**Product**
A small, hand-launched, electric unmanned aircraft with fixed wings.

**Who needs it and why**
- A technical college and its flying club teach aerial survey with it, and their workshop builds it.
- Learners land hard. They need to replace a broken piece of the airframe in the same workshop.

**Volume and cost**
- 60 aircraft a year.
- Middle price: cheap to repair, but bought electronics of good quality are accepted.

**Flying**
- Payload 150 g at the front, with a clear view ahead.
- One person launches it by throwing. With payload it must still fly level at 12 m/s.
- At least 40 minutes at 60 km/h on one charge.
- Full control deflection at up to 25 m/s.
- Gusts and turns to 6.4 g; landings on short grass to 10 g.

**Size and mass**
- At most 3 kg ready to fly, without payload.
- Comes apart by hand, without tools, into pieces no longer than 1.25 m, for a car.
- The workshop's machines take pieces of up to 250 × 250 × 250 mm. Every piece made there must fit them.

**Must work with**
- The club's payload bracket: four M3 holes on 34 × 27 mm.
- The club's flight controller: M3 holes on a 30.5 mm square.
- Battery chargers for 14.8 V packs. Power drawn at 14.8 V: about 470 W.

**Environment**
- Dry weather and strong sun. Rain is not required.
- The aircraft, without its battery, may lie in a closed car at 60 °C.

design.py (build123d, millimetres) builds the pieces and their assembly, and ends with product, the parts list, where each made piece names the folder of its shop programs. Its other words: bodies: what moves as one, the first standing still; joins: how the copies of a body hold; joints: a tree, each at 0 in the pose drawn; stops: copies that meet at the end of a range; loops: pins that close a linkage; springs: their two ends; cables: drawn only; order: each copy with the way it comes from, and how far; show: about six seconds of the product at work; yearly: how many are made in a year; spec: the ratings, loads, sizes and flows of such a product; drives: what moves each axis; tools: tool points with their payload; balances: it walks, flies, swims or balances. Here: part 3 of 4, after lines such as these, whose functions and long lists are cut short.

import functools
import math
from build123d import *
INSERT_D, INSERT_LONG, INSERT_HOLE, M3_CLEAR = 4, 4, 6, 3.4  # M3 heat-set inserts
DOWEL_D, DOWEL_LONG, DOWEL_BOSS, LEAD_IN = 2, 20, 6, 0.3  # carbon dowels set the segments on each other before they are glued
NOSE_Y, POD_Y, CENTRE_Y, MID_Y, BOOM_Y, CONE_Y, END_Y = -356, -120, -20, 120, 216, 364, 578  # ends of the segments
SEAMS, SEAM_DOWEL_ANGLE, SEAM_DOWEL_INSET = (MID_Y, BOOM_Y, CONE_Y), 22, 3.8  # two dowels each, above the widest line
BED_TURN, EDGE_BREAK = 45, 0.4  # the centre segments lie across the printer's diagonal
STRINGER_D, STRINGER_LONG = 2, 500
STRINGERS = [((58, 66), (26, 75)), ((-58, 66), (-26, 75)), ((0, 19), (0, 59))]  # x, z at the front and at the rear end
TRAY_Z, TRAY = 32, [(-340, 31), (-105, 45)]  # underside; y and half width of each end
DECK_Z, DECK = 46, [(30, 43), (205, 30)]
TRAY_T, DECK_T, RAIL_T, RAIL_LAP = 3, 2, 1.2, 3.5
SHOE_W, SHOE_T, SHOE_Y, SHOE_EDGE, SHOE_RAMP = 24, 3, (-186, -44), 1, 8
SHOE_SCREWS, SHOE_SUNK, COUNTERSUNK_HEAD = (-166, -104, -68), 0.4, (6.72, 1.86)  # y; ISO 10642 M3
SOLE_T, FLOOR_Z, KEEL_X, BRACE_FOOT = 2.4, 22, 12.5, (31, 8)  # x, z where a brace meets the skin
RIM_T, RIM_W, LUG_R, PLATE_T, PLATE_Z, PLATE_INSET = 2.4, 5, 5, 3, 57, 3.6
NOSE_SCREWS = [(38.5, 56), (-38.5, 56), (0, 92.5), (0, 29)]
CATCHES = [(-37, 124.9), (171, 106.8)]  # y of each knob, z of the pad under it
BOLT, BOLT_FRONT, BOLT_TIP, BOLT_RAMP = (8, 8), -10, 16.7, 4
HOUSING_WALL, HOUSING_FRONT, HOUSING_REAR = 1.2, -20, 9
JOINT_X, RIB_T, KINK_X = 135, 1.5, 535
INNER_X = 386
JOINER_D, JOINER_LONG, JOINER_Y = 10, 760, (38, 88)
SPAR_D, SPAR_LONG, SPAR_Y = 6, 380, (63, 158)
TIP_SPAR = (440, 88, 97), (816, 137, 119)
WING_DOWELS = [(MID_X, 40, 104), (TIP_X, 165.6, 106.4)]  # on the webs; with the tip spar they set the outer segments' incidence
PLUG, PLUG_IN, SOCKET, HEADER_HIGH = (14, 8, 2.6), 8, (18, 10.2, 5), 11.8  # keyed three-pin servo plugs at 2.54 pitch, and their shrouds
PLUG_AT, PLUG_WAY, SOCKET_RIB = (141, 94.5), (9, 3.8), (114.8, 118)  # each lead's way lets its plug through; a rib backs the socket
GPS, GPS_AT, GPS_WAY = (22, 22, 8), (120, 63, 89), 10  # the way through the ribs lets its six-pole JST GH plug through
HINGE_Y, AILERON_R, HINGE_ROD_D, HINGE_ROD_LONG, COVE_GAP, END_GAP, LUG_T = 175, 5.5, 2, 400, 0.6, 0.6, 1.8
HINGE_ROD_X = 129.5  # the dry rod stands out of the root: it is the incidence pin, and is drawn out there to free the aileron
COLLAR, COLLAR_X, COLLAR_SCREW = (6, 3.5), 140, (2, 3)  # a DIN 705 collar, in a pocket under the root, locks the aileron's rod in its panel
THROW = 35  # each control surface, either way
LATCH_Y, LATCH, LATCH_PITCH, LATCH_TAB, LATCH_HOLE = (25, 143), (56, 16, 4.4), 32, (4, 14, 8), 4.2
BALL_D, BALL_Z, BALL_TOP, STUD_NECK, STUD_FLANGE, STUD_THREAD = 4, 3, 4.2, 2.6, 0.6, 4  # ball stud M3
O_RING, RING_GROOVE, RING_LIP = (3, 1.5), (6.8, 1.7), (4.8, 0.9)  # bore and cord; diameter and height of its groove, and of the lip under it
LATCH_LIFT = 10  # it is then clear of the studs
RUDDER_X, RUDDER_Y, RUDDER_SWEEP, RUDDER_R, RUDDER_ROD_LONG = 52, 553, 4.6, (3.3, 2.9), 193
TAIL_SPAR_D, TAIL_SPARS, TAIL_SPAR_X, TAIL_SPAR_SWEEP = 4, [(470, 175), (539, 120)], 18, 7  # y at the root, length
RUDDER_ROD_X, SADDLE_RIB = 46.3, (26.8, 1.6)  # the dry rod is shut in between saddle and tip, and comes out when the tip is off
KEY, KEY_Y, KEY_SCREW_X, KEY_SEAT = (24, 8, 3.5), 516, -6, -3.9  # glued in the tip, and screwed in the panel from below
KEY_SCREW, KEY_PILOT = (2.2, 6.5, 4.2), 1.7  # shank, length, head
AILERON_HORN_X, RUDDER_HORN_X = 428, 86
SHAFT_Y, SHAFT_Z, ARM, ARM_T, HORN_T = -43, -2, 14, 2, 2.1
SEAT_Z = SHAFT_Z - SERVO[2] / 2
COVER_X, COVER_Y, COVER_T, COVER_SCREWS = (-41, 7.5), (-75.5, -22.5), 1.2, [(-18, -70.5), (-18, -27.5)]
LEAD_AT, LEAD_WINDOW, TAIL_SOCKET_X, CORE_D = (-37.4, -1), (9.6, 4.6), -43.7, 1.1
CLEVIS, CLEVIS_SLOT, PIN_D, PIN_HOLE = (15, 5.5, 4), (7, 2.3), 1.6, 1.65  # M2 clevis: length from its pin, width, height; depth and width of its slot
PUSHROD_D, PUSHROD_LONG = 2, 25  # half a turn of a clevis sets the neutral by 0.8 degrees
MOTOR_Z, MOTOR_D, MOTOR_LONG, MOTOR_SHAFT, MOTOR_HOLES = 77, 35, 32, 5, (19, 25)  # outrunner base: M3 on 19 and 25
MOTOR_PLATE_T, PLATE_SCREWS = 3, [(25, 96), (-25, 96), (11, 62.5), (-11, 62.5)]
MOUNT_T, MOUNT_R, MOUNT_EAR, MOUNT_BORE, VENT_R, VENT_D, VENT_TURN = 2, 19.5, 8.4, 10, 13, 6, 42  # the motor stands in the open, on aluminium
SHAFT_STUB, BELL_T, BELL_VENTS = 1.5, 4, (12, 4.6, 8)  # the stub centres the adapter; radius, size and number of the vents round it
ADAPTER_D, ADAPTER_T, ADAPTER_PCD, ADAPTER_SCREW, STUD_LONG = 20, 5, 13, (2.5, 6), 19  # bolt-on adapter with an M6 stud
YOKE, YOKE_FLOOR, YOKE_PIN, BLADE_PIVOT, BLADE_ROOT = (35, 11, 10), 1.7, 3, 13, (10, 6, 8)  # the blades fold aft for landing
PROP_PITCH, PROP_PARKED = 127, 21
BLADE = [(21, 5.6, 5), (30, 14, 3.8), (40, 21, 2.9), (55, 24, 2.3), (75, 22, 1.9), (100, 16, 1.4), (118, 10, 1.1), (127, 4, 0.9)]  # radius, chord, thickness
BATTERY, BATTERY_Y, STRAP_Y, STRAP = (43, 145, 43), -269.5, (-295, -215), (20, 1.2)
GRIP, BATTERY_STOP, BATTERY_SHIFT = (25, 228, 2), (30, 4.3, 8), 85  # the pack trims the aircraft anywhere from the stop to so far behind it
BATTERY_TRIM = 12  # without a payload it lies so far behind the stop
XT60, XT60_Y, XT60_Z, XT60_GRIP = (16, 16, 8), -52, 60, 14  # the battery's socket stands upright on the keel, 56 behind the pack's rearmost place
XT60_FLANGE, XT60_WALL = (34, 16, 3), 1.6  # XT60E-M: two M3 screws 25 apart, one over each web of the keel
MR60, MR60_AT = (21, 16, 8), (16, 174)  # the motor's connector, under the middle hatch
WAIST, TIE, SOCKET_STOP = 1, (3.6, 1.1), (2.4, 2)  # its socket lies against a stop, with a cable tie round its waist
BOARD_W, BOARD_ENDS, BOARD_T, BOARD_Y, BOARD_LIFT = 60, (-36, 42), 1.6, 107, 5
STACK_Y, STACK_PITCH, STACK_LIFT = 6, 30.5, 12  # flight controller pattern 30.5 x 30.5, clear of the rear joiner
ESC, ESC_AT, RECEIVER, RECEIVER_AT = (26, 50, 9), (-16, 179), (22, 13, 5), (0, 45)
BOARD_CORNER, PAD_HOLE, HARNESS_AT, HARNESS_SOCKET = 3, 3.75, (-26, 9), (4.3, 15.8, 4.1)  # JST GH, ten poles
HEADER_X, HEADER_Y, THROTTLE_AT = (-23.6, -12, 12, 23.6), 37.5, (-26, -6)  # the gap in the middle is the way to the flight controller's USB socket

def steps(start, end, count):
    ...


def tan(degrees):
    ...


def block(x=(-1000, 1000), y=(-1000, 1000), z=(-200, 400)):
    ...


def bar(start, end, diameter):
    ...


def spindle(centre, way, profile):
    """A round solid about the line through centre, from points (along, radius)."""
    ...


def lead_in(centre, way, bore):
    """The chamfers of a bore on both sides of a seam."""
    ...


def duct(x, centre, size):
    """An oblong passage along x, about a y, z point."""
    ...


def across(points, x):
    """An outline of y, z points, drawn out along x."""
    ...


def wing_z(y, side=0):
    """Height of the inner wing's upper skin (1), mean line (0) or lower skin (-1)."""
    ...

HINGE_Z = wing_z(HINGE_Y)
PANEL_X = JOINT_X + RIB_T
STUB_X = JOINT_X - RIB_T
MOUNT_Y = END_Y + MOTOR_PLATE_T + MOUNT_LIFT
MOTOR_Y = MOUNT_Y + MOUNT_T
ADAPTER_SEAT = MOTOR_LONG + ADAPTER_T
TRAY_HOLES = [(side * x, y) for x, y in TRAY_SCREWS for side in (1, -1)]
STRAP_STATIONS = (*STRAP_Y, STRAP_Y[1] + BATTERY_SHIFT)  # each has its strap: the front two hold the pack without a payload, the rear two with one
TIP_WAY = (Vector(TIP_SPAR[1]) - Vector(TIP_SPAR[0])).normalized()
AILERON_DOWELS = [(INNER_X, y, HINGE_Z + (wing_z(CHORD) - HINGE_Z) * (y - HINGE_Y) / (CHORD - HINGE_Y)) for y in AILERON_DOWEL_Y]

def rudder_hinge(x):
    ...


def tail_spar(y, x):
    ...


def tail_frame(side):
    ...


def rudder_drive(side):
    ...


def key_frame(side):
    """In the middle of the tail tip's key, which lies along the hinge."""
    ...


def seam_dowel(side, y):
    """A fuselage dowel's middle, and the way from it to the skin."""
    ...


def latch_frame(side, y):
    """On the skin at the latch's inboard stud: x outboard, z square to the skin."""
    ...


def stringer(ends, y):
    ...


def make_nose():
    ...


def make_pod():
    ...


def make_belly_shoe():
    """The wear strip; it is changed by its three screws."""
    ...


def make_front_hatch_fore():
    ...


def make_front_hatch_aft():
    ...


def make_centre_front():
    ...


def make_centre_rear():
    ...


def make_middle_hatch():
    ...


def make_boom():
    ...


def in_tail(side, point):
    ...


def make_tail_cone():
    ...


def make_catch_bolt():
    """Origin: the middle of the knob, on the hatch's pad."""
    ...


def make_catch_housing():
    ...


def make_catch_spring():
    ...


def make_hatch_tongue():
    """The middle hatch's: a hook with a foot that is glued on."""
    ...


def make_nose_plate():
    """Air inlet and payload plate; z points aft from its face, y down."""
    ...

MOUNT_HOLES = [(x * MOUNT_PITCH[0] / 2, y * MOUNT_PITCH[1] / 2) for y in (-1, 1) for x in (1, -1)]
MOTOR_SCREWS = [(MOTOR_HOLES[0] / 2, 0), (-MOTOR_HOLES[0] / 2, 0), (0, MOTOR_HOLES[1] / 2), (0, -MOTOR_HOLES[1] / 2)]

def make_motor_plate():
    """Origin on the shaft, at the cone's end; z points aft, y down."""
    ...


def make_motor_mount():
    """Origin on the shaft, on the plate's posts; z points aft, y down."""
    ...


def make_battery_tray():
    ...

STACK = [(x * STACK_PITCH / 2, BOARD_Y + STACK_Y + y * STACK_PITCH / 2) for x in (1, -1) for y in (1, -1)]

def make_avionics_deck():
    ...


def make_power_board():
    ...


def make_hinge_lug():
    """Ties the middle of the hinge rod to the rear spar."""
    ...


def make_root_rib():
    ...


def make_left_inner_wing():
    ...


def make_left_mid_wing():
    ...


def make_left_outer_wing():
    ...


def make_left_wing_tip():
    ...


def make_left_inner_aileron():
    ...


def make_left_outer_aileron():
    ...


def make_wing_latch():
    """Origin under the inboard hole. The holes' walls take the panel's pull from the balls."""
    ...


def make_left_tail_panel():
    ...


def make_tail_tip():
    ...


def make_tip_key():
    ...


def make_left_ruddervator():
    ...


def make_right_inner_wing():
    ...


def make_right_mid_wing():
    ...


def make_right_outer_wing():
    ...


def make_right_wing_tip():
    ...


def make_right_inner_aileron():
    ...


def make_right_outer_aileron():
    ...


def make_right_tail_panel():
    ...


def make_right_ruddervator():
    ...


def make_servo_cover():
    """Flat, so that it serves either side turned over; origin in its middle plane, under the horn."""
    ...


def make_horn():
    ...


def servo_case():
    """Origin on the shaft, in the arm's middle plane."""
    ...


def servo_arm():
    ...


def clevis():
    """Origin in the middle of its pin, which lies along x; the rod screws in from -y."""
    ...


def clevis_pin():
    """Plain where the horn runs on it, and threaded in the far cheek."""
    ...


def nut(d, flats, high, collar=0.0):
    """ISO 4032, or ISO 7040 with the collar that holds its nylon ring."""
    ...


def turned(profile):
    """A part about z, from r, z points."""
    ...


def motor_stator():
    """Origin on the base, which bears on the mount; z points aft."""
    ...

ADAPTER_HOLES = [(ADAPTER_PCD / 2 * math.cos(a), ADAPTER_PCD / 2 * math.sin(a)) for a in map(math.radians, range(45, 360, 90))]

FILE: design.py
def motor_rotor():
    r, shaft, inner, end = MOTOR_D / 2, MOTOR_SHAFT / 2, MOTOR_LONG - BELL_T, MOTOR_LONG + SHAFT_STUB
    with BuildPart() as rotor:
        add(turned([(0, -2), (0, end), (shaft - LEAD_IN, end), (shaft, end - LEAD_IN), (shaft, MOTOR_LONG), (r - 5, MOTOR_LONG), (r, MOTOR_LONG - 3), (r, 7), (14.4, 7.5), (14.4, inner),
                    (4, inner), (4, 26.03), (shaft, 26.03), (shaft, -0.03), (4, -0.03), (4, -2)]))
        with BuildSketch(Plane.XY.offset(inner)):
            with PolarLocations(BELL_VENTS[0], BELL_VENTS[2], 180 / BELL_VENTS[2]):
                Circle(BELL_VENTS[1] / 2)
            with Locations(*ADAPTER_HOLES):
                Circle(ADAPTER_SCREW[0] / 2)
        extrude(amount=BELL_T, mode=Mode.SUBTRACT)
    return rotor.part


def prop_adapter():
    """A flange that is screwed to the bell, with a knurled drive face and an M6 stud; origin at the motor's base."""
    r, tip, d = ADAPTER_D / 2, ADAPTER_SEAT + STUD_LONG, ADAPTER_SCREW[0]
    with BuildPart() as adapter:
        add(turned([(0, MOTOR_LONG), (r, MOTOR_LONG), (r, ADAPTER_SEAT), (3.3, ADAPTER_SEAT), (3, ADAPTER_SEAT + 0.3), (3, tip - 0.6), (2.4, tip), (0, tip)]))
        add(bar((0, 0, 0), (0, 0, MOTOR_LONG + SHAFT_STUB + 0.3), MOTOR_SHAFT + 0.02), mode=Mode.SUBTRACT)
        with Locations(*[(x, y, ADAPTER_SEAT) for x, y in ADAPTER_HOLES]):
            CounterBoreHole(d / 2 + 0.2, d, d + 0.1)
    return adapter.part


PIVOT_Z = YOKE_FLOOR + BLADE_ROOT[2] / 2
FORK_DEEP = YOKE[2] - PIVOT_Z  # from a blade's pin to the yoke's rear face, and to the back of its fork
BLADE_FOLD = round(45 + math.degrees(math.acos(BLADE_ROOT[2] / 2 / math.hypot(FORK_DEEP, FORK_DEEP))), 1)


def prop_yoke():
    """Origin on its front face; z points aft. An open blade lies on the fork's floor, a folded one on the fork's back."""
    (long, wide, high), gap = YOKE, BLADE_ROOT[1] / 2 + 0.1
    with BuildPart() as yoke:
        with BuildSketch():
            RectangleRounded(long, wide, 1.5)
        extrude(amount=high)
        Hole(3.02)
        add(lead_in((0, 0, 0), (0, 0, 1), 6.2), mode=Mode.SUBTRACT)
        for side in (1, -1):
            add(block((side * (BLADE_PIVOT - FORK_DEEP), side * long), (-gap, gap), (YOKE_FLOOR, high)), mode=Mode.SUBTRACT)
            shank, head = YOKE_PIN / 2, wide / 2
            add(spindle((side * BLADE_PIVOT, 0, PIVOT_Z), (0, 1, 0), [(-head - 1, 0), (-head - 1, 2), (-head, 2.5), (-head, shank), (head, shank), (head, 2.5), (head + 1, 2), (head + 1, 0)]))
    return yoke.part


def prop_blade():
    """Origin on its pin; x points outward and z aft."""
    def section(radius, chord, thick):
        angle = min(math.degrees(math.atan(PROP_PITCH / (2 * math.pi * radius))), 25)
        plane = Plane(origin=(radius - BLADE_PIVOT, 0, 0), x_dir=(0, math.cos(math.radians(angle)), -math.sin(math.radians(angle))), z_dir=(1, 0, 0))
        return Face(Wire([Edge.make_ellipse(chord / 2, thick / 2, plane)]))

    long, wide, high = BLADE_ROOT
    with BuildPart() as blade:
        loft([section(*row) for row in BLADE])
        add([duct((0, long), (0, 0), (wide, high)), bar((0, -wide / 2, 0), (0, wide / 2, 0), high)])
        add(bar((0, -wide, 0), (0, wide, 0), YOKE_PIN + 0.06), mode=Mode.SUBTRACT)
    return blade.part


def tube(diameter, bore, long):
    """Pultruded carbon, along z from 0, with a lead-in at each end."""
    with BuildPart() as part:
        Cylinder(diameter / 2, long, align=(Align.CENTER, Align.CENTER, Align.MIN))
        chamfer(part.edges().filter_by(GeomType.CIRCLE), 0.5 if diameter > 4 else LEAD_IN)
        if bore:
            Hole(bore / 2)
    return part.part


def unit(size, corner=1.5):
    """A cased or sleeved unit that stands on z = 0."""
    with BuildPart() as part:
        with BuildSketch():
            RectangleRounded(*size[:2], corner)
        extrude(amount=size[2])
    return part.part


def battery():
    with BuildPart() as pack:
        with BuildSketch(Plane.XZ):
            with Locations((0, BATTERY[2] / 2)):
                RectangleRounded(BATTERY[0], BATTERY[2], 8)
        extrude(amount=BATTERY[1] / 2, both=True)
    return pack.part


def strap(high, corner):
    """Under the tray and round what is so high on it; origin on the tray."""
    wide, thick = STRAP
    with BuildPart() as band:
        for grow, mode in ((thick, Mode.ADD), (0, Mode.SUBTRACT)):
            with BuildSketch(Plane.XZ) as loop:
                with Locations((0, (high + GRIP[2] - TRAY_T) / 2)):
                    Rectangle(BATTERY[0] + 2 * grow, high + GRIP[2] + TRAY_T + 2 * grow)
                fillet(loop.vertices().group_by(Axis.Y)[-1], corner + grow)
            extrude(amount=wide / 2, both=True, mode=mode)
    return band.part

def flight_controller():
    with BuildPart() as fc:
        with BuildSketch():
            RectangleRounded(38, 38, 3)
            with GridLocations(STACK_PITCH, STACK_PITCH, 2, 2):
                Circle(1.6, mode=Mode.SUBTRACT)
        extrude(amount=1.6)
        add([block((-6, 6), (-6, 6), (1, 3.2)), block((-19, -14), (-9, 9), (1, 5.6)), block((14, 19), (-6, 6), (1, 5.6)), block((-6, 6), (-19, -14), (1, 5.6)), block((-4.5, 4.5), (12, 19), (1, 4.8))])
    return fc.part


def power_plug(size, socket):
    """XT60 or MR60, keyed by two cut corners; origin on the mating face, the socket lies aft."""
    wide, long, high = size
    half = wide / 2 - 1.4
    key = lambda grow: [(-half - grow, 1.2 - grow), (half - 1.6 + grow, 1.2 - grow), (half + grow, 2.8), (half + grow, 5.2), (half - 1.6 + grow, 6.8 + grow), (-half - grow, 6.8 + grow)]
    with BuildPart() as part:
        add(block((-wide / 2, wide / 2), (0, long if socket else -long / 2), (0, high)))
        with BuildSketch(Plane.XZ):
            Polygon(*key(0.02 if socket else 0), align=None)
        extrude(amount=-5.5, mode=Mode.SUBTRACT if socket else Mode.ADD)
    return part.part


def motor_socket():
    wide, long, _ = MR60
    with BuildPart() as socket:
        add(power_plug(MR60, True))
        add([block((side * (wide / 2 - WAIST), side * wide), ((long - TIE[0]) / 2 - 0.1, (long + TIE[0]) / 2 + 0.1)) for side in (1, -1)], mode=Mode.SUBTRACT)
    return socket.part


def battery_socket():
    long, wide, thick = XT60_FLANGE
    with BuildPart() as socket:
        add(power_plug(XT60, True))
        with BuildSketch(Plane.XZ):
            with Locations((0, XT60[2] / 2)):
                RectangleRounded(long, wide, 4)
                Rectangle(XT60[0], XT60[2], mode=Mode.SUBTRACT)
                with GridLocations(2 * KEEL_X, 0, 2, 1):
                    Circle(1.6, mode=Mode.SUBTRACT)
        extrude(amount=-thick)
    return socket.part


def battery_plug():
    """With the sheath over its solder cups, and a finger hollow in each broad face."""
    wide, _, high = XT60
    with BuildPart() as plug:
        add(power_plug(XT60, False))
        add(block((-wide / 2, wide / 2), (-XT60_GRIP, -1), (0, high)))
        add([block((2 - wide / 2, wide / 2 - 2), (3 - XT60_GRIP, -3), (z - 0.5, z + 0.5)) for z in (0, high)], mode=Mode.SUBTRACT)
    return plug.part


def cable_tie(size, floor):
    """Round a power socket's waist and under its floor; origin as the socket's."""
    (wide, thick), half, middle = TIE, size[0] / 2 - WAIST, size[1] / 2
    with BuildPart() as tie:
        add(block((-half - thick, half + thick), (middle - wide / 2, middle + wide / 2), (-floor - thick, size[2] + thick)))
        add(block((-half, half), z=(-floor, size[2])), mode=Mode.SUBTRACT)
        add(block((half - 4, half + 1), (middle - 3, middle + 3), (size[2] + 0.2, size[2] + 4.2)))
    return tie.part


def servo_plug(grow=0.0):
    """Keyed by two cut corners; origin at its socket's mouth, the lead leaves toward +x."""
    half, thick = PLUG[1] / 2 + grow, PLUG[2] / 2 + grow
    with BuildPart() as plug:
        add(across([(-half, -thick), (half, -thick), (half, thick - 0.8), (half - 0.8, thick), (0.8 - half, thick), (-half, thick - 0.8)], (-PLUG_IN, PLUG[0] - PLUG_IN)))
    return plug.part


def servo_socket(long):
    """The shroud round three pins; origin at its mouth."""
    with BuildPart() as socket:
        add(duct((-long, 0), (0, 0), SOCKET[1:]))
        add(servo_plug(0.02), mode=Mode.SUBTRACT)
    return socket.part


def harness_plug(grow=0.0):
    """Keyed by its latch; origin on the board."""
    thick, long, high = HARNESS_SOCKET
    with BuildPart() as plug:
        add(block((-1.2 - grow, 1.2 + grow), (1.5 - long / 2 - grow, long / 2 - 1.5 + grow), (1, high + 3)))
        add(block((-thick / 2, 0), (-2.5 - grow, 2.5 + grow), (2, high + 3)))
    return plug.part


def harness_socket():
    with BuildPart() as socket:
        add(unit(HARNESS_SOCKET, 0.3))
        add(harness_plug(0.02), mode=Mode.SUBTRACT)
    return socket.part


def standoff():
    with BuildPart() as post:
        with BuildSketch():
            RegularPolygon(2.75, 6, major_radius=False)
        extrude(amount=STACK_LIFT)
        Cylinder(1.5, 6, align=(Align.CENTER, Align.CENTER, Align.MAX))
        with Locations((0, 0, STACK_LIFT)):
            Hole(1.5, 7)
    return post.part


def screw(long, cap=False, d=3):
    """ISO 7380 M3 button head, or ISO 4762 cap head."""
    rim = 0.75 * d + 0.5 if d >= 3 else 0.9 * d
    head = [(rim, 0), (rim, d), (0, d)] if cap else [(2.85, 0), (2.85, 0.3), (2.4, 0.9), (1.2, 1.65), (0, 1.65)]
    with BuildPart() as part:
        add(turned([(0, -long), (d / 2, -long), (d / 2, 0), *head]))
        with BuildSketch(Plane.XY.offset(head[-1][1])):
            RegularPolygon((d - 0.5) / 2 if cap else 1, 6, major_radius=False)
        extrude(amount=-1.1, mode=Mode.SUBTRACT)
    return part.part


def countersunk_screw(long):
    """ISO 10642 M3; origin on its head."""
    head, deep = COUNTERSUNK_HEAD
    with BuildPart() as part:
        add(turned([(0, -long), (1.2, -long), (1.5, 0.3 - long), (1.5, -deep), (head / 2, 0), (0, 0)]))
        with BuildSketch():
            RegularPolygon(1, 6, major_radius=False)
        extrude(amount=-1.3, mode=Mode.SUBTRACT)
    return part.part


def slotted(profile):
    """A screw with a slot across its head, from r, z points that end on top."""
    with BuildPart() as part:
        add(turned(profile))
        add(block(y=(-0.4, 0.4), z=(profile[-1][1] - 0.9, 9)), mode=Mode.SUBTRACT)
    return part.part


def ball_stud():
    """Origin under its flange; it is driven by the hexagon socket in its ball."""
    radius, neck = BALL_D / 2, STUD_NECK / 2
    with BuildPart() as stud:
        with Locations((0, 0, BALL_Z)):
            Sphere(radius)
        split(bisect_by=Plane.XY.offset(BALL_TOP), keep=Keep.BOTTOM)
        add(turned([(0, -STUD_THREAD), (1.2, -STUD_THREAD), (1.5, 0.3 - STUD_THREAD), (1.5, 0), (radius, 0), (radius, STUD_FLANGE), (neck, STUD_FLANGE), (neck, BALL_Z), (0, BALL_Z)]))
        with BuildSketch(Plane.XY.offset(BALL_TOP)):
            RegularPolygon(1, 6, major_radius=False)
        extrude(amount=-1.5, mode=Mode.SUBTRACT)
    return stud.part


def key_screw():
    shank, long, head = KEY_SCREW
    return slotted([(0, -long), (0.2, -long), (shank / 2, 1.8 - long), (shank / 2, 0), (head / 2, 0), (head / 2, 1), (head / 3, 1.8), (0, 1.8)])


def set_screw():
    """ISO 4026 M2, with a flat point."""
    d, long = COLLAR_SCREW
    with BuildPart() as part:
        add(turned([(0, -long), (0.75, -long), (d / 2, 0.25 - long), (d / 2, 0), (0, 0)]))
        with BuildSketch():
            RegularPolygon(0.45, 6, major_radius=False)
        extrude(amount=-1.2, mode=Mode.SUBTRACT)
    return part.part


def rod_collar():
    """Origin in its middle; the rod runs along x, and the set screw comes from below."""
    outer, wide = COLLAR
    with BuildPart() as collar:
        add(bar((-wide / 2, 0, 0), (wide / 2, 0, 0), outer))
        add([bar((-wide, 0, 0), (wide, 0, 0), HINGE_ROD_D + 0.02), bar((0, 0, -outer), (0, 0, 0), COLLAR_SCREW[0])], mode=Mode.SUBTRACT)
        add([lead_in((x, 0, 0), (1, 0, 0), HINGE_ROD_D) for x in (-wide / 2, wide / 2)], mode=Mode.SUBTRACT)
    return collar.part


def insert():
    return turned([(1.5, 0), (1.5, -INSERT_LONG), (INSERT_D / 2, -INSERT_LONG), (INSERT_D / 2, 0)])


def o_ring():
    bore, cord = O_RING
    with BuildPart() as ring:
        Torus((bore + cord) / 2, cord / 2)
    return ring.part


# ---------------------------------------------------------------- places

SIDES = {"left": 1, "right": -1}
AFT = lambda x, y, z: Plane(origin=(x, y, z), x_dir=(1, 0, 0), z_dir=(0, 1, 0)).location  # z aft, y down
FORWARD = lambda x, y, z: Plane(origin=(x, y, z), x_dir=(1, 0, 0), z_dir=(0, -1, 0)).location


def along(start, end):
    return Plane(origin=start, z_dir=Vector(end) - Vector(start)).location


def handed(side, point):
    x, y, z = point
    return Vector(side * x, y, z)


def turned_over(side, axis=(0, 180, 0)):
    return Location((0, 0, 0), axis if side < 0 else (0, 0, 0))


# name, side, frame at the horn, body that carries the servo
SURFACES = [(f"{hand} aileron", side, Location((side * AILERON_HORN_X, HINGE_Y, HINGE_Z)), f"{hand} wing") for hand, side in SIDES.items()]
SURFACES += [(f"{hand} ruddervator", side, tail_frame(side) * rudder_drive(side), "fuselage") for hand, side in SIDES.items()]
SHAFT = Location((0, SHAFT_Y, SHAFT_Z))
COVER_SEATS = [frame * Location((side * x, y, SEAT_Z), (180, 0, 0)) for _, side, frame, _ in SURFACES for x, y in COVER_SCREWS]
LINK_LONG = math.hypot(SHAFT_Y, SHAFT_Z)
LINKS = [frame * Location((0, 0, -ARM), (math.degrees(math.atan(SHAFT_Z / SHAFT_Y)), 0, 0)) * turned_over(side) for _, side, frame, _ in SURFACES]  # at each horn's hole
FORKS = [link * end for link in LINKS for end in (Location(), Location((0, -LINK_LONG, 0), (180, 0, 0)))]
LATCHES = [(f"{hand} {end} latch", latch_frame(side, y)) for hand, side in SIDES.items() for end, y in zip(("front", "rear"), LATCH_Y)]
STUDS = [frame * Location((x, 0, 0)) for x in (0, LATCH_PITCH) for _, frame in LATCHES]  # four in the stubs, then four in the panels
CATCH_FRAMES = [Location((0, y, z)) for y, z in CATCHES]
MOTOR = AFT(0, MOTOR_Y, MOTOR_Z)
HUB = MOTOR * Location((0, 0, ADAPTER_SEAT), (0, 0, PROP_PARKED))
BLADE_PINS = [HUB * Location((0, 0, 0), (0, 0, turn)) * Location((BLADE_PIVOT, 0, PIVOT_Z)) for turn in (0, 180)]
TRAY_TOP, DECK_TOP = TRAY_Z + TRAY_T, DECK_Z + DECK_T
XT60_TOP = XT60_Z + XT60_FLANGE[2]
XT60_MOUTH = AFT(0, XT60_Y - XT60[2] / 2, XT60_TOP)
COLLARS = [Location((side * (COLLAR_X + COLLAR[1] / 2), HINGE_Y, HINGE_Z)) for side in SIDES.values()]
BOARD_Z = DECK_TOP + BOARD_LIFT
BOARD_TOP = BOARD_Z + BOARD_T
STACK_TOP = BOARD_TOP + STACK_LIFT
# The sockets' mouths; x points out of them
WING_SOCKETS = [Location((side * JOINT_X, *PLUG_AT)) * turned_over(side, (0, 0, 180)) for side in SIDES.values()]
TAIL_SOCKETS = [frame * Location((side * TAIL_SOCKET_X, *LEAD_AT)) * turned_over(side, (0, 0, 180)) for _, side, frame, _ in SURFACES[2:]]
HEADERS = [Plane(origin=(x, BOARD_Y + y, BOARD_TOP + HEADER_HIGH), x_dir=(0, 0, 1), z_dir=face).location
           for x, y, face in [*((x, HEADER_Y, (0, 1, 0)) for x in HEADER_X), (*THROTTLE_AT, (1, 0, 0))]]
HARNESS = Location((HARNESS_AT[0], BOARD_Y + HARNESS_AT[1], BOARD_TOP))

if __name__ == "__main__":
    sides = SIDES.values()
    rib, lug, tip, key, horn, cover = make_root_rib(), make_hinge_lug(), make_tail_tip(), make_tip_key(), make_horn(), make_servo_cover()
    bolt, housing, spring, latch = make_catch_bolt(), make_catch_housing(), make_catch_spring(), make_wing_latch()
    case, arm, brass, ring, post, band, blade = servo_case(), servo_arm(), insert(), o_ring(), standoff(), strap(BATTERY[2], 8), prop_blade()
    plug, socket, shroud = servo_plug(), servo_socket(SOCKET[0]), servo_socket(HEADER_HIGH)
    fork, pin, rod, m2_nut = clevis(), clevis_pin(), bar((0, 0, 0), (0, 0, -PUSHROD_LONG), PUSHROD_D), nut(PUSHROD_D, 4, 1.6)
    m3x5, m3x6, m3x8, stud, grub, tapping = screw(5), screw(6), screw(8), ball_stud(), set_screw(), key_screw()
    joiner, spar, long_spar, short_spar = tube(JOINER_D, 8, JOINER_LONG), tube(SPAR_D, 4, SPAR_LONG), *(tube(TAIL_SPAR_D, 2.5, long) for _, long in TAIL_SPARS)
    stringer_rod, wing_rod, tail_rod = tube(STRINGER_D, 0, STRINGER_LONG), tube(HINGE_ROD_D, 0, HINGE_ROD_LONG), tube(HINGE_ROD_D, 0, RUDDER_ROD_LONG)
    dowel, collar, sunk, bell_screw = tube(DOWEL_D, 0, DOWEL_LONG), rod_collar(), countersunk_screw(8), screw(ADAPTER_SCREW[1], cap=True, d=ADAPTER_SCREW[0])
    pegged = lambda centre, way: along(Vector(centre) - Vector(way) * (DOWEL_LONG / 2), centre)
    spanwise = lambda s, x, y: along((s * x, y, wing_z(y)), (s * 1000, y, wing_z(y)))
    in_panel = lambda s, start, end: along(in_tail(s, start), in_tail(s, end))
    assembly = Compound(children=[
        Location((0, 0, 0), (0, -BED_TURN, 0)) * make_centre_front(),  # Centre front-1
        Location((0, 0, 0), (0, -BED_TURN, 0)) * make_centre_rear(),  # Centre rear-1
        Location() * make_nose(),  # Nose-1
        Location() * make_pod(),  # Pod-1
        Location() * make_boom(),  # Boom-1
        Location() * make_tail_cone(),  # Tail cone-1
        *[along(stringer(ends, CENTRE_Y + 0.5), stringer(ends, END_Y)) * stringer_rod for ends in STRINGERS],  # Stringer
        *[pegged(seam_dowel(s, y)[0], (0, 1, 0)) * dowel for y in SEAMS for s in sides],  # Fuselage dowel
        Location() * make_belly_shoe(),  # Belly shoe-1
        *[Location((0, y, SHOE_T), (180, 0, 0)) * brass for y in SHOE_SCREWS],  # Shoe insert
        *[Location((0, y, SHOE_SUNK), (180, 0, 0)) * sunk for y in SHOE_SCREWS],  # Shoe screw
        AFT(0, NOSE_Y + RIM_T, PLATE_Z) * make_nose_plate(),  # Nose plate-1
        *[FORWARD(x, NOSE_Y + RIM_T, z) * brass for x, z in NOSE_SCREWS],  # Nose insert
        *[FORWARD(x, NOSE_Y, z) * m3x6 for x, z in NOSE_SCREWS],  # Nose screw
        Location() * make_front_hatch_fore(),  # Front hatch fore-1
        Location() * make_front_hatch_aft(),  # Front hatch aft-1
        Location() * make_middle_hatch(),  # Middle hatch-1
        Location() * make_hatch_tongue(),  # Hatch tongue-1
        *[frame * bolt for frame in CATCH_FRAMES],  # Catch bolt
        *[frame * housing for frame in CATCH_FRAMES],  # Catch housing
        *[frame * AFT(0, HOUSING_FRONT, -0.1 - BOLT[1] / 2) * spring for frame in CATCH_FRAMES],  # Catch spring
        Location((0, 0, TRAY_Z)) * make_battery_tray(),  # Battery tray-1
        *[Location((x, y, TRAY_Z)) * brass for x, y in TRAY_HOLES],  # Tray insert
        *[Location((x, y, TRAY_TOP)) * m3x8 for x, y in TRAY_HOLES],  # Tray screw
        Location((0, BATTERY_Y + BATTERY_SHIFT / 2, TRAY_TOP)) * unit(GRIP),  # Battery grip-1
        Location((0, BATTERY_Y + BATTERY_TRIM, TRAY_TOP + GRIP[2])) * battery(),  # Battery-1
        *[Location((0, y, TRAY_TOP)) * band for y in STRAP_Y],  # Battery strap
        Location((0, STRAP_STATIONS[2], TRAY_TOP)) * strap(0, 1),  # Payload strap-1
        XT60_MOUTH * battery_socket(),  # Battery socket-1
        XT60_MOUTH * battery_plug(),  # Battery plug-1
        *[Location((s * KEEL_X, XT60_Y, XT60_Z)) * brass for s in sides],  # Socket insert
        *[Location((s * KEEL_X, XT60_Y, XT60_TOP)) * m3x8 for s in sides],  # Socket screw
        Location((0, 0, DECK_Z)) * make_avionics_deck(),  # Avionics deck-1
        *[Location((x, y, BOARD_Z)) * brass for x, y in STACK],  # Deck insert
        Location((0, BOARD_Y, BOARD_Z)) * make_power_board(),  # Power board-1
        *[mouth * shroud for mouth in HEADERS],  # Board header
        *[mouth * plug for mouth in HEADERS],  # Header plug
        HARNESS * harness_socket(),  # Harness socket-1
        HARNESS * harness_plug(),  # Harness plug-1
        *[Location((x, y, BOARD_TOP)) * post for x, y in STACK],  # Standoff
        Location((0, BOARD_Y + STACK_Y, STACK_TOP)) * flight_controller(),  # Flight controller-1
        *[Location((x, y, STACK_TOP + 1.6)) * m3x6 for x, y in STACK],  # Stack screw
        Location((*ESC_AT, DECK_TOP)) * unit(ESC),  # Speed controller-1
        Location((*MR60_AT, DECK_TOP)) * motor_socket(),  # Motor socket-1
        Location((*MR60_AT, DECK_TOP)) * power_plug(MR60, False),  # Motor plug-1
        Location((*MR60_AT, DECK_TOP)) * cable_tie(MR60, DECK_T),  # Deck tie-1
        Location((*RECEIVER_AT, DECK_TOP)) * unit(RECEIVER),  # Radio receiver-1
        Location(GPS_AT) * unit(GPS),  # Satellite receiver-1
        *[spanwise(1, -JOINER_LONG / 2, y) * joiner for y in JOINER_Y],  # Joiner
        *[Location((x, 0, 0)) * rib for x in (STUB_X, -JOINT_X, JOINT_X, -PANEL_X)],  # Root rib
        *[mouth * socket for mouth in WING_SOCKETS],  # Wing socket
        *[mouth * plug for mouth in WING_SOCKETS],  # Wing plug
        *[mouth * socket for mouth in TAIL_SOCKETS],  # Tail socket
        *[mouth * plug for mouth in TAIL_SOCKETS],  # Tail plug
        *[frame * latch for _, frame in LATCHES],  # Wing latch
        *[frame * Location((0, 0, RING_LIP[1] + O_RING[1] / 2)) * ring for frame in STUDS],  # Latch ring
        *[frame * brass for frame in STUDS],  # Stud insert
        *[frame * stud for frame in STUDS],  # Latch stud
        Location() * make_left_inner_wing(),  # Left inner wing-1
        Location() * make_left_mid_wing(),  # Left mid wing-1
        Location() * make_left_outer_wing(),  # Left outer wing-1
        Location() * make_left_wing_tip(),  # Left wing tip-1
        Location() * make_left_inner_aileron(),  # Left inner aileron-1
        Location() * make_left_outer_aileron(),  # Left outer aileron-1
        Location() * make_right_inner_wing(),  # Right inner wing-1
        Location() * make_right_mid_wing(),  # Right mid wing-1
        Location() * make_right_outer_wing(),  # Right outer wing-1
        Location() * make_right_wing_tip(),  # Right wing tip-1
        Location() * make_right_inner_aileron(),  # Right inner aileron-1
        Location() * make_right_outer_aileron(),  # Right outer aileron-1
        *[spanwise(s, PANEL_X + 0.5, y) * spar for s in sides for y in SPAR_Y],  # Panel spar
        *[along(*(handed(s, p) for p in TIP_SPAR)) * spar for s in sides],  # Tip spar
        *[pegged(handed(s, centre), handed(s, TIP_WAY)) * dowel for s in sides for centre in WING_DOWELS],  # Wing dowel
        *[pegged(handed(s, centre), (s, 0, 0)) * dowel for s in sides for centre in AILERON_DOWELS],  # Aileron dowel
        *[spanwise(s, HINGE_ROD_X, HINGE_Y) * wing_rod for s in sides],  # Aileron rod
        *[frame * collar for frame in COLLARS],  # Rod collar
        *[frame * Location((0, 0, -HINGE_ROD_D / 2 - COLLAR_SCREW[1]), (180, 0, 0)) * grub for frame in COLLARS],  # Set screw
        *[Location((s * (INNER_X - 0.6 - LUG_T / 2) - LUG_T / 2, 0, 0)) * lug for s in sides],  # Hinge lug
        tail_frame(1) * make_left_tail_panel(),  # Left tail panel-1
        tail_frame(-1) * make_right_tail_panel(),  # Right tail panel-1
        tail_frame(1) * make_left_ruddervator(),  # Left ruddervator-1
        tail_frame(-1) * make_right_ruddervator(),  # Right ruddervator-1
        *[tail_frame(s) * turned_over(s) * tip for s in sides],  # Tail tip
        *[in_panel(s, *(tail_spar(TAIL_SPARS[0][0], x) for x in (TAIL_SPAR_X + 0.5, 99))) * long_spar for s in sides],  # Front tail spar
        *[in_panel(s, *(tail_spar(TAIL_SPARS[1][0], x) for x in (TAIL_SPAR_X + 0.5, 99))) * short_spar for s in sides],  # Rear tail spar
        *[in_panel(s, rudder_hinge(RUDDER_ROD_X), rudder_hinge(99)) * tail_rod for s in sides],  # Ruddervator rod
        *[tail_frame(s) * key_frame(s) * turned_over(s) * key for s in sides],  # Tip key
        *[tail_frame(s) * key_frame(s) * Location((s * KEY_SCREW_X, 0, KEY_SEAT), (180, 0, 0)) * tapping for s in sides],  # Key screw
        *[frame * SHAFT * turned_over(s) * case for _, s, frame, _ in SURFACES],  # Servo
        *[frame * SHAFT * turned_over(s, (0, 0, 180)) * arm for _, s, frame, _ in SURFACES],  # Servo arm
        *[frame * horn for _, s, frame, _ in SURFACES],  # Horn
        *[link * AFT(0, (PUSHROD_LONG - LINK_LONG) / 2, 0) * rod for link in LINKS],  # Pushrod
        *[frame * FORWARD(0, -CLEVIS[0], 0) * m2_nut for frame in FORKS],  # Pushrod nut
        *[frame * fork for frame in FORKS],  # Clevis
        *[frame * Location((CLEVIS[1] / 2, 0, 0), (0, 90, 0)) * pin for frame in FORKS],  # Clevis pin
        *[frame * Location((0, 0, SEAT_Z - COVER_T / 2)) * turned_over(s) * cover for _, s, frame, _ in SURFACES],  # Servo cover
        *[seat * brass for seat in COVER_SEATS],  # Cover insert
        *[seat * Location((0, 0, COVER_T)) * m3x5 for seat in COVER_SEATS],  # Cover screw
        AFT(0, END_Y, MOTOR_Z) * make_motor_plate(),  # Motor plate-1
        AFT(0, MOUNT_Y, MOTOR_Z) * make_motor_mount(),  # Motor mount-1
        *[AFT(x, END_Y, z) * brass for x, z in PLATE_SCREWS],  # Cone insert
        *[AFT(x, END_Y + MOTOR_PLATE_T, z) * m3x8 for x, z in PLATE_SCREWS],  # Plate screw
        *[MOTOR * Location((x, y, -MOUNT_T)) * brass for x, y in MOUNT_HOLES],  # Mount insert
        *[MOTOR * Location((x, y, 0)) * m3x6 for x, y in MOUNT_HOLES],  # Mount screw
        MOTOR * motor_stator(),  # Motor stator-1
        MOTOR * motor_rotor(),  # Motor rotor-1
        *[MOTOR * Location((x, y, -MOUNT_T), (180, 0, 0)) * m3x6 for x, y in MOTOR_SCREWS],  # Motor screw
        MOTOR * prop_adapter(),  # Prop adapter-1
        *[MOTOR * Location((x, y, ADAPTER_SEAT - ADAPTER_SCREW[0] - 0.1)) * bell_screw for x, y in ADAPTER_HOLES],  # Adapter screw
        HUB * prop_yoke(),  # Propeller yoke-1
        *[frame * blade for frame in BLADE_PINS],  # Propeller blade
        HUB * Location((0, 0, YOKE[2])) * nut(6, 10, 5.2, collar=1.8),  # Propeller nut-1
    ])


# ---------------------------------------------------------------- product

def xyz(vector):
    return [round(v, 4) for v in vector]


def at(frame, *point):
    return xyz((frame * Location(point or (0, 0, 0))).position)


def way(frame, *direction):
    return xyz((frame * Location(direction)).position - frame.position)


def copies(name, *numbers):
    return [f"{name}-{n}" for n in numbers]


def put(names, direction=None, travel=20, **more):
    return {"put": [names] if isinstance(names, str) else names, **({"from": xyz(direction), "travel": travel} if direction else {}), **more}


def cable(d, finish, body, points, first, last):
    """Through the points, on one body or on one for each; first and last are its directions at the ends."""
    points = [Vector(*p) for p in points]
    ways = [Vector(*first), *((b - a).normalized() + (c - b).normalized() for a, b, c in zip(points, points[1:], points[2:])), Vector(*last)]
    hosts = [body] * len(points) if isinstance(body, str) else body
    return {"d": d, "finish": f"{finish} rubber", "through": [[host, xyz(p), xyz(w.normalized())] for host, p, w in zip(hosts, points, ways)]}


def lead(finishes, body, points, first, last, rows=None):
    """A flat lead of several cores side by side, which lie level unless rows gives their way at a point."""
    middle = cable(CORE_D, "", body, points, first, last)["through"]
    level = lambda w: Vector(*w).cross(Z).normalized() if abs(w[2]) < 0.95 else X
    beside = [Vector(*(rows or {}).get(k, level(w))) for k, (_, _, w) in enumerate(middle)]
    for k in range(1, len(beside)):
        beside[k] *= math.copysign(1, beside[k].dot(beside[k - 1]))
    return [{"d": CORE_D, "finish": f"{finish} rubber",
             "through": [[host, xyz(Vector(*p) + side * (CORE_D * (n - (len(finishes) - 1) / 2))), w] for (host, p, w), side in zip(middle, beside)]}
            for n, finish in enumerate(finishes)]


def u_turn(start, out, end):
    """Points on the half circle that leaves start along out, and comes back at end."""
    middle, radial = (Vector(*start) + Vector(*end)) / 2, (Vector(*start) - Vector(*end)) / 2
    return [middle + radial * math.cos(a) + out * (radial.length * math.sin(a)) for a in steps(0, math.pi, 6)]


def thread(male, d, pitch, start, end):
    return {"male": male, "d": d, "pitch": pitch, "from": list(start), "to": list(end)}


def made(material, finish, *names):
    return {name: {"folder": name.lower().replace(" ", "_"), "material": material, "finish": finish} for name in names}


def carbon(kind, diameter, bore, long):
    return {"bought": f"pultruded carbon {kind} {diameter}{f' x {bore}' if bore else ''} x {long}", "material": "carbon fibre", "finish": "black plastic",
            "grams": round(math.pi / 4 * (diameter**2 - bore**2) * long * 0.00155, 1)}


X, Y, Z = Vector(1, 0, 0), Vector(0, 1, 0), Vector(0, 0, 1)
PALE, DARK = "#dcdccf plastic", "#1e1e1e plastic"
WING_PARTS = ["inner wing", "mid wing", "outer wing", "wing tip"]
SERVO_NAME, MOTOR_NAME = "metal-geared micro servo 5 V 0.2 N m, with arm", "brushless outrunner motor 2814, 900 rpm/V, 14.8 V 40 A"
PROPELLER_NAME = "folding pusher propeller 10 x 5 inch, on a 26 mm aluminium yoke with blade stops"

pieces = {
    **made("ASA", PALE, "Nose", "Pod", "Centre front", "Centre rear", "Boom", "Tail cone", "Front hatch fore", "Front hatch aft", "Middle hatch", "Tail tip",
           *[f"{hand} {part}" for hand in ("Left", "Right") for part in [*WING_PARTS, "inner aileron", "outer aileron", "tail panel", "ruddervator"]]),
    **made("PETG", DARK, "Root rib", "Battery tray", "Avionics deck", "Catch housing", "Hatch tongue", "Hinge lug", "Horn", "Tip key"),
    **made("PETG", PALE, "Servo cover"),
    **made("PA12", DARK, "Nose plate", "Motor plate", "Wing latch", "Catch bolt", "Belly shoe"),
    **made("stainless steel 304", "stainless steel", "Catch spring"),
    **made("aluminium 5052-H32", "aluminium", "Motor mount"),
    **made("FR4", "green plastic", "Power board"),
    "Joiner": carbon("tube", JOINER_D, 8, JOINER_LONG),
    "Panel spar": carbon("tube", SPAR_D, 4, SPAR_LONG),
    "Tip spar": carbon("tube", SPAR_D, 4, SPAR_LONG),
    "Front tail spar": carbon("tube", TAIL_SPAR_D, 2.5, TAIL_SPARS[0][1]),
    "Rear tail spar": carbon("tube", TAIL_SPAR_D, 2.5, TAIL_SPARS[1][1]),
    "Stringer": carbon("rod", STRINGER_D, 0, STRINGER_LONG),
    "Aileron rod": carbon("rod", HINGE_ROD_D, 0, HINGE_ROD_LONG),
    "Ruddervator rod": carbon("rod", HINGE_ROD_D, 0, RUDDER_ROD_LONG),
    **{f"{name} dowel": carbon("rod", DOWEL_D, 0, DOWEL_LONG) for name in ("Fuselage", "Wing", "Aileron")},
    **{f"{name} insert": {"bought": "INSERT M3x4"} for name in ("Nose", "Deck", "Stud", "Cover", "Cone", "Mount", "Tray", "Socket", "Shoe")},
    "Nose screw": {"bought": "ISO7380 M3x6", "finish": "zinc steel"},
    "Stack screw": {"bought": "ISO7380 M3x6"},
    "Cover screw": {"bought": "ISO7380 M3x5"},
    "Plate screw": {"bought": "ISO7380 M3x8", "finish": "blackened steel"},
    "Motor screw": {"bought": "ISO7380 M3x6", "finish": "blackened steel"},
    "Mount screw": {"bought": "ISO7380 M3x6", "finish": "blackened steel"},
    "Adapter screw": {"bought": "ISO4762 M2.5x6", "finish": "blackened steel"},
    "Tray screw": {"bought": "ISO7380 M3x8"},
    "Socket screw": {"bought": "ISO7380 M3x8"},
    "Shoe screw": {"bought": "ISO10642 M3x8", "finish": "stainless steel"},
    "Rod collar": {"bought": "DIN 705 shaft collar 2 x 6 x 3.5", "material": "stainless steel 303", "finish": "stainless steel", "grams": 0.6,
                   "threads": [thread(False, COLLAR_SCREW[0], 0.4, (0, 0, -COLLAR[0] / 2), (0, 0, -HINGE_ROD_D / 2))]},
    "Set screw": {"bought": "ISO4026 M2x3", "finish": "stainless steel"},
    "Key screw": {"bought": "TAPPING 2.2x6.5", "finish": "zinc steel"},
    "Latch stud": {"bought": "ball stud M3 x 4, with 4 mm ball and hexagon socket", "material": "alloy steel 42CrMo4", "finish": "blackened steel", "grams": 0.5,
                   "threads": [thread(True, 3, 0.5, (0, 0, 0), (0, 0, -STUD_THREAD))]},
    "Latch ring": {"bought": "ORING 3x1.5", "material": "rubber NBR", "finish": "black rubber"},

    "Standoff": {"bought": "aluminium hexagon standoff M3 x 12, male-female", "material": "aluminium 6061-T6", "finish": "black paint", "grams": 0.8,
                 "threads": [thread(True, 3, 0.5, (0, 0, 0), (0, 0, -6)), thread(False, 3, 0.5, (0, 0, STACK_LIFT), (0, 0, STACK_LIFT - 7))]},
    "Servo": {"bought": SERVO_NAME, "finish": "black plastic", "grams": 12.5},
    "Servo arm": {"bought": SERVO_NAME, "finish": "white plastic", "grams": 1},
    "Pushrod": {"bought": "ROD M2x25", "finish": "stainless steel"},
    "Pushrod nut": {"bought": "ISO4032 M2", "finish": "stainless steel"},
    "Clevis": {"bought": "aluminium clevis M2, for a 1.6 mm pin", "material": "aluminium 6061-T6", "finish": "aluminium", "grams": 0.5,
               "threads": [thread(False, PUSHROD_D, 0.4, (0, -CLEVIS[0], 0), (0, -CLEVIS_SLOT[0], 0)), thread(False, PIN_D, 0.35, (-CLEVIS_SLOT[1] / 2, 0, 0), (-CLEVIS[1] / 2, 0, 0))]},
    "Clevis pin": {"bought": "screw-in clevis pin 1.6 x 5.5", "material": "stainless steel 303", "finish": "stainless steel", "grams": 0.15,
                   "threads": [thread(True, PIN_D, 0.35, (0, 0, -(CLEVIS[1] + CLEVIS_SLOT[1]) / 2), (0, 0, -CLEVIS[1]))]},
    "Motor stator": {"bought": MOTOR_NAME, "finish": "black paint", "grams": 58, "threads": [thread(False, 3, 0.5, (x, y, 0), (x, y, 5.5)) for x, y in MOTOR_SCREWS]},
    "Motor rotor": {"bought": MOTOR_NAME, "finish": "black paint", "grams": 44,
                    "threads": [thread(False, ADAPTER_SCREW[0], 0.45, (x, y, MOTOR_LONG), (x, y, MOTOR_LONG - BELL_T)) for x, y in ADAPTER_HOLES]},
    "Prop adapter": {"bought": "bolt-on propeller adapter M6, with knurled drive face", "material": "aluminium 6061-T6", "finish": "black paint", "grams": 5,
                     "threads": [thread(True, 6, 1, (0, 0, ADAPTER_SEAT + YOKE[2] - 2), (0, 0, ADAPTER_SEAT + STUD_LONG))]},
    "Propeller nut": {"bought": "ISO7040 M6"},
    "Propeller yoke": {"bought": PROPELLER_NAME, "material": "aluminium 6061-T6", "finish": "black paint", "grams": 8},
    "Propeller blade": {"bought": PROPELLER_NAME, "material": "PA6-GF30", "finish": DARK, "grams": 5.5},
    "Battery": {"bought": "lithium-ion pack 4S2P 21700, 14.8 V 8.4 Ah, with 40 A fuse, protection, thermistor and 200 mm leads", "finish": "light grey plastic", "grams": 600},
    "Battery grip": {"bought": "self-adhesive hook-and-loop tape 25 x 228", "material": "fabric", "finish": "black fabric", "grams": 3},
    "Battery strap": {"bought": "hook-and-loop strap 20 x 250", "material": "fabric", "finish": "black fabric", "grams": 4},
    "Payload strap": {"bought": "hook-and-loop strap 20 x 250, closed flat", "material": "fabric", "finish": "black fabric", "grams": 4},
    "Battery socket": {"bought": "XT60E-M panel connector 60 A, aircraft side", "finish": "yellow plastic", "grams": 6},
    "Battery plug": {"bought": "XT60H connector 60 A with sheath, battery side", "finish": "yellow plastic", "grams": 4},
    "Motor socket": {"bought": "MR60 three-pole connector 60 A, controller side", "finish": "yellow plastic", "grams": 5},
    "Motor plug": {"bought": "MR60 three-pole connector 60 A, motor side", "finish": "yellow plastic", "grams": 4.5},
    "Deck tie": {"bought": "cable tie 3.6 x 100", "material": "PA6", "finish": "black plastic", "grams": 0.4},
    **{f"{name} socket": {"bought": "shrouded three-pin servo socket 2.54 mm 3 A", "finish": "black plastic", "grams": 0.8} for name in ("Wing", "Tail")},
    **{f"{name} plug": {"bought": "keyed three-pin servo plug 2.54 mm 3 A", "finish": "black plastic", "grams": 0.4} for name in ("Wing", "Tail", "Header")},
    "Board header": {"bought": "shrouded three-pin header 2.54 mm 3 A, Molex SL", "finish": "black plastic", "grams": 0.6},
    "Harness socket": {"bought": "ten-pole header 1.25 mm 1 A, JST GH", "finish": "white plastic", "grams": 0.4},
    "Harness plug": {"bought": "ten-pole latching plug 1.25 mm 1 A, JST GH", "finish": "white plastic", "grams": 0.2},
    "Flight controller": {"bought": "flight controller 5 V 1 W, 30.5 mm pattern, with gyroscopes, accelerometers and barometer", "finish": "#20304a plastic", "grams": 9},
    "Speed controller": {"bought": "brushless speed controller 40 A, 4 cells, with brake", "finish": "black plastic", "grams": 34},
    "Radio receiver": {"bought": "radio receiver with telemetry 2.4 GHz, 5 V 0.5 W", "finish": "black plastic", "grams": 3},
    "Satellite receiver": {"bought": "satellite receiver with compass, 5 V 0.25 W", "finish": "#c8b48c plastic", "grams": 8},
}

FUSELAGE = ["Nose-1", "Pod-1", "Centre front-1", "Centre rear-1", "Boom-1", "Tail cone-1"]
# Shells and carbon are bonded; servos and their sockets sit in hot glue; the speed controller and receivers sit on foam tape.
# Hot glue and tape can be peeled for a repair
glued = [*zip(FUSELAGE, FUSELAGE[1:]), *((f"Stringer-{n}", segment) for n in (1, 2, 3) for segment in FUSELAGE[2:]),
         *((f"Fuselage dowel-{2 * k + n}", segment) for k in range(len(SEAMS)) for n in (1, 2) for segment in FUSELAGE[2 + k:4 + k]),
         *((f"Joiner-{n}", "Centre front-1") for n in (1, 2)),
         ("Battery grip-1", "Battery tray-1"),
         ("Avionics deck-1", "Centre front-1"), ("Avionics deck-1", "Centre rear-1"),
         ("Speed controller-1", "Avionics deck-1"), ("Radio receiver-1", "Avionics deck-1"), ("Satellite receiver-1", "Centre front-1"),
         ("Front hatch fore-1", "Front hatch aft-1"), ("Catch housing-1", "Front hatch aft-1"), ("Catch housing-2", "Middle hatch-1"), ("Hatch tongue-1", "Middle hatch-1")]
# The latches' studs, and screws that the motor shakes, have a thread-locker that is safe on plastics
glued += [(f"{bolt}-{n}", f"{name} insert-{n}") for bolt, name, count in (("Latch stud", "Stud", 8), ("Plate screw", "Cone", 4), ("Mount screw", "Mount", 4)) for n in range(1, count + 1)]
glued += [*((copy, "Motor stator-1") for copy in copies("Motor screw", 1, 2, 3, 4)), *((copy, "Motor rotor-1") for copy in copies("Adapter screw", 1, 2, 3, 4))]
glued += [(f"Set screw-{n}", f"Rod collar-{n}") for n in (1, 2)]
glued += [(f"Clevis pin-{n}", f"Clevis-{n}") for n in range(1, 9)]
# Plugs hold by their sprung contacts and are pulled by hand; the inserts are knurled and melted in
pressed = [(f"{name} plug-{n}", f"{name} socket-{n}") for name, count in (("Battery", 1), ("Motor", 1), ("Harness", 1), ("Wing", 2), ("Tail", 2)) for n in range(1, count + 1)]
pressed += [(f"Header plug-{n}", f"Board header-{n}") for n in range(1, 6)]
soldered = [(copy, "Power board-1") for copy in ("Harness socket-1", *copies("Board header", 1, 2, 3, 4, 5))]
tied = [("Deck tie-1", "Motor socket-1"), ("Deck tie-1", "Avionics deck-1")]
# Each strap runs through two slots of the tray, and closes on itself by hook and loop
STRAPS = [*copies("Battery strap", 1, 2), "Payload strap-1"]
tied += [*((band, "Battery tray-1") for band in STRAPS), *((band, "Battery-1") for band in STRAPS[:2])]
pressed += [(f"{name} insert-{n}", host) for name, host in (("Nose", "Nose plate-1"), ("Deck", "Avionics deck-1"), ("Cone", "Tail cone-1"), ("Mount", "Motor plate-1"), ("Tray", "Nose-1"))
            for n in (1, 2, 3, 4)]
pressed += [("Shoe insert-1", "Nose-1"), *((copy, "Pod-1") for copy in (*copies("Shoe insert", 2, 3), *copies("Socket insert", 1, 2)))]
bodies = {"fuselage": ["Centre front-1"], "propeller": ["Motor rotor-1", "Prop adapter-1", *copies("Adapter screw", 1, 2, 3, 4), "Propeller yoke-1", "Propeller nut-1"],
          "front hatch": ["Front hatch fore-1", "Front hatch aft-1", "Catch housing-1", "Catch spring-1"], "front catch": ["Catch bolt-1"],
          "middle hatch": ["Middle hatch-1", "Hatch tongue-1", "Catch housing-2", "Catch spring-2"], "middle catch": ["Catch bolt-2"]}
joints = [{"name": "propeller", "type": "hinge", "on": "fuselage", "moves": "propeller", "at": at(MOTOR), "axis": [0, 1, 0]}]
# At full throttle: 11,000 rpm, 26 A and 17 N of thrust. A full pack gives 32 A for the launch; within 10 s the flight controller, which reads the shunt, trims that to 26.
# The motor then loses 75 W, and runs about 50 K above the air that the propeller draws over it.
drives = [{"joint": "propeller", "by": ["Motor stator-1", "Motor rotor-1"], "rated": 0.26, "peak": 0.4, "speed": 66000}]
stops, loops, springs, link_groups, wing_groups, tail_groups, latch_groups, fitting, closing = ([] for _ in range(9))

# Spin throws the blades open; once the motor is braked the air folds them back, 5 mm clear of the line from belly to skid.
for n, frame in enumerate(BLADE_PINS, 1):
    name = f"blade {n}"
    bodies[name] = [f"Propeller blade-{n}"]
    joints.append({"name": name, "type": "hinge", "on": "propeller", "moves": name, "at": at(frame), "axis": way(frame, 0, -1, 0), "range": [0, BLADE_FOLD], "holds_by": "load"})
    stops += [{"joint": name, "at": end, "between": [f"Propeller blade-{n}", "Propeller yoke-1"]} for end in (0, BLADE_FOLD)]


def servo_steps(k):
    """Servo, cover, horn and pushrod of the k-th control surface; the clevises slip over arm and horn, and are pinned from the side."""
    down, ends = way(SURFACES[k - 1][2], 0, 0, -1), (2 * k - 1, 2 * k)
    return [put(copies("Cover insert", *ends), down), put([f"Servo-{k}", f"Servo arm-{k}"], down), put(f"Servo cover-{k}", down), put(copies("Cover screw", *ends), down),
            put(f"Horn-{k}", down), put(f"@{SURFACES[k - 1][0]} pushrod", down), put(copies("Clevis pin", *ends), way(LINKS[k - 1], 1, 0, 0))]


for n, (hand, side) in enumerate(SIDES.items(), 1):
    Hand, out, pair = hand.capitalize(), X * side, (2 * n - 1, 2 * n)
    inner, mid, outer, wing_tip = segments = [f"{Hand} {part}-1" for part in WING_PARTS]
    flaps, panel, rudder = [f"{Hand} inner aileron-1", f"{Hand} outer aileron-1"], f"{Hand} tail panel-1", f"{Hand} ruddervator-1"
    bodies[f"{hand} wing"] = [*segments, f"Root rib-{n + 2}", f"Tip spar-{n}", f"Aileron rod-{n}", f"Rod collar-{n}", f"Set screw-{n}", f"Hinge lug-{n}", f"Servo-{n}", f"Servo cover-{n}",
                              *(copy for name in ("Panel spar", "Wing dowel", "Cover insert", "Cover screw") for copy in copies(name, *pair)),
                              *(f"{name}-{k + 4}" for name in ("Stud insert", "Latch stud") for k in pair)]
    bodies[f"{hand} aileron"], bodies[f"{hand} ruddervator"] = [*flaps, *copies("Aileron dowel", *pair), f"Horn-{n}"], [rudder, f"Horn-{n + 2}"]
    glued += [*zip(segments, segments[1:]), (f"Root rib-{n}", "Centre front-1"), (f"Root rib-{n}", "Centre rear-1"), (f"Root rib-{n + 2}", inner),
              (f"Wing socket-{n}", "Centre rear-1"), (f"Tail socket-{n}", "Tail cone-1"), *((spar, segment) for spar in copies("Panel spar", *pair) for segment in segments[:2]),
              *((f"Tip spar-{n}", segment) for segment in segments[1:]), (f"Hinge lug-{n}", inner), (f"Servo-{n}", mid),
              *((f"Wing dowel-{number}", segment) for k, number in enumerate(pair) for segment in segments[1 + k:3 + k]),
              *((dowel, flap) for dowel in copies("Aileron dowel", *pair) for flap in flaps),
              tuple(flaps), (f"Horn-{n}", flaps[1]), (f"Horn-{n + 2}", rudder), (f"Servo-{n + 2}", panel), (panel, "Tail cone-1"), (f"Tip key-{n}", f"Tail tip-{n}"),
              *((f"{name}-{n}", host) for name in ("Front tail spar", "Rear tail spar") for host in (panel, "Tail cone-1"))]
    pressed += [*((f"Stud insert-{k + 4}", inner) for k in pair), *zip(copies("Stud insert", *pair), FUSELAGE[2:4]),
                *((f"Cover insert-{k}", mid) for k in pair), *((f"Cover insert-{k + 4}", panel) for k in pair)]
    latches = [LATCHES[k - 1] for k in pair]
    joints.append({"name": f"{hand} wing", "type": "slide", "on": "fuselage", "moves": f"{hand} wing", "at": [side * JOINT_X, JOINER_Y[0], round(wing_z(JOINER_Y[0]), 3)], "axis": xyz(out),
                   "range": [0, JOINER_LONG / 2 - JOINT_X + 5], "comes_out": True, "after": {name: LATCH_LIFT for name, _ in latches}, "holds_by": [f"Wing latch-{pair[0]}", f"Latch stud-{pair[0] + 4}"]})
    stops.append({"joint": f"{hand} wing", "at": 0, "between": [f"Root rib-{n + 2}", f"Root rib-{n}"]})
    rise = handed(side, TIP_WAY)
    # The segments are stacked on their spars and dowels, and a waxed wire keeps the hinge's seats in line until the glue has set; then the rod goes in dry, through its collar.
    wing_groups += [
        {"group": f"{hand} aileron", "steps": [put(flaps[0]), put(copies("Aileron dowel", *pair), out), put(flaps[1], out)]},
        {"group": f"{hand} wing", "steps": [
            put(inner), put(f"Root rib-{n + 2}", -out), put(copies("Panel spar", *pair), out, 260), put(f"Hinge lug-{n}", out, 140), put(mid, out, 140),
            put([f"Tip spar-{n}", f"Wing dowel-{pair[0]}"], rise, 120), put(outer, rise, 330), put(f"Wing dowel-{pair[1]}", rise), put(wing_tip, rise, 170),
            put(f"@{hand} aileron", Y, 60), put(f"Rod collar-{n}", -Z), put(f"Aileron rod-{n}", -out, 410), put(f"Set screw-{n}", -Z),
            *(put(f"{name}-{k + 4}", way(LATCHES[k - 1][1], 0, 0, 1)) for name in ("Stud insert", "Latch stud") for k in pair), *servo_steps(n)]}]
    tail = tail_frame(side)
    spar_way, rod_way = way(tail, side, tan(TAIL_SPAR_SWEEP), 0), way(tail, side, tan(RUDDER_SWEEP), 0)
    tail_groups += [
        {"group": f"{hand} tail tip", "steps": [put(f"Tail tip-{n}"), put(f"Tip key-{n}", -Vector(rod_way))]},
        {"group": f"{hand} tail", "steps": [
            put(panel), put([f"Front tail spar-{n}", f"Rear tail spar-{n}"], -Vector(spar_way), 170), put(rudder, way(tail, 0, 1, 0), 50), put(f"Ruddervator rod-{n}", rod_way, 190),
            put(f"@{hand} tail tip", rod_way), put(f"Key screw-{n}", way(tail, 0, 0, -1)), *servo_steps(n + 2)]}]
    # Each servo's plug is pushed home by hand, in sight, while its panel is still 50 mm short of its place.
    fitting += [put(f"Root rib-{n}", out), put(f"Wing socket-{n}", out, 25), put(f"Tail socket-{n}", rod_way, 25), put(f"Tail plug-{n}", rod_way), put(f"@{hand} tail", spar_way, 50)]
    closing += [put(f"Wing plug-{n}", out), put(f"@{hand} wing", out, 290)]

# The O-rings draw each latch down on the skin; about 20 N on the tab stretch them over the balls, and the panel is then free.
for k, (name, frame) in enumerate(LATCHES, 1):
    up, rings = way(frame, 0, 0, 1), copies("Latch ring", k, k + 4)
    bodies[name] = [f"Wing latch-{k}", *rings]
    joints.append({"name": name, "type": "slide", "on": "fuselage", "moves": name, "at": at(frame, 0, 0, BALL_Z), "axis": up, "range": [0, LATCH_LIFT], "comes_out": True,
                   "holds_by": [rings[0], f"Latch stud-{k}"]})
    latch_groups.append({"group": name, "steps": [put(f"Wing latch-{k}"), put(rings, -Vector(up))]})
    closing += [put(f"Stud insert-{k}", up), put(f"Latch stud-{k}", up), put(f"@{name}", up)]

for k, (name, side, frame, host) in enumerate(SURFACES, 1):
    axis = way(frame, 1, 0, 0)  # a positive angle raises the trailing edge
    ends, aft = (2 * k - 1, 2 * k), Vector(way(LINKS[k - 1], 0, 1, 0))
    bodies[f"{name} servo"], bodies[f"{name} pushrod"] = [f"Servo arm-{k}"], [f"Pushrod-{k}", *(copy for part in ("Pushrod nut", "Clevis", "Clevis pin") for copy in copies(part, *ends))]
    link_groups.append({"group": f"{name} pushrod", "steps": [put(f"Pushrod-{k}"), *(put(f"{part}-{n}", out) for n, out in zip(ends, (aft, -aft)) for part in ("Pushrod nut", "Clevis"))]})
    joints += [{"name": name, "type": "hinge", "on": host, "moves": name, "at": at(frame), "axis": axis, "range": [-THROW, THROW]},
               {"name": f"{name} servo", "type": "hinge", "on": host, "moves": f"{name} servo", "at": at(frame * SHAFT), "axis": axis},
               {"name": f"{name} pushrod", "type": "hinge", "on": f"{name} servo", "moves": f"{name} pushrod", "at": at(frame * SHAFT, 0, 0, -ARM), "axis": axis}]
    loops.append({"between": [f"{name} pushrod", name], "at": at(frame, 0, 0, -ARM), "axis": axis})
    drives.append({"joint": name, "by": [f"Servo-{k}", f"Servo arm-{k}"], "rated": 0.1, "peak": 0.2, "speed": 600})

# A hatch has neither pin nor guide: it swings on its hooked tongue, and is then lifted away by hand
HATCHES = [("front", "Front hatch aft-1", "Pod-1"), ("middle", "Middle hatch-1", "Centre rear-1")]
hatch_groups = []
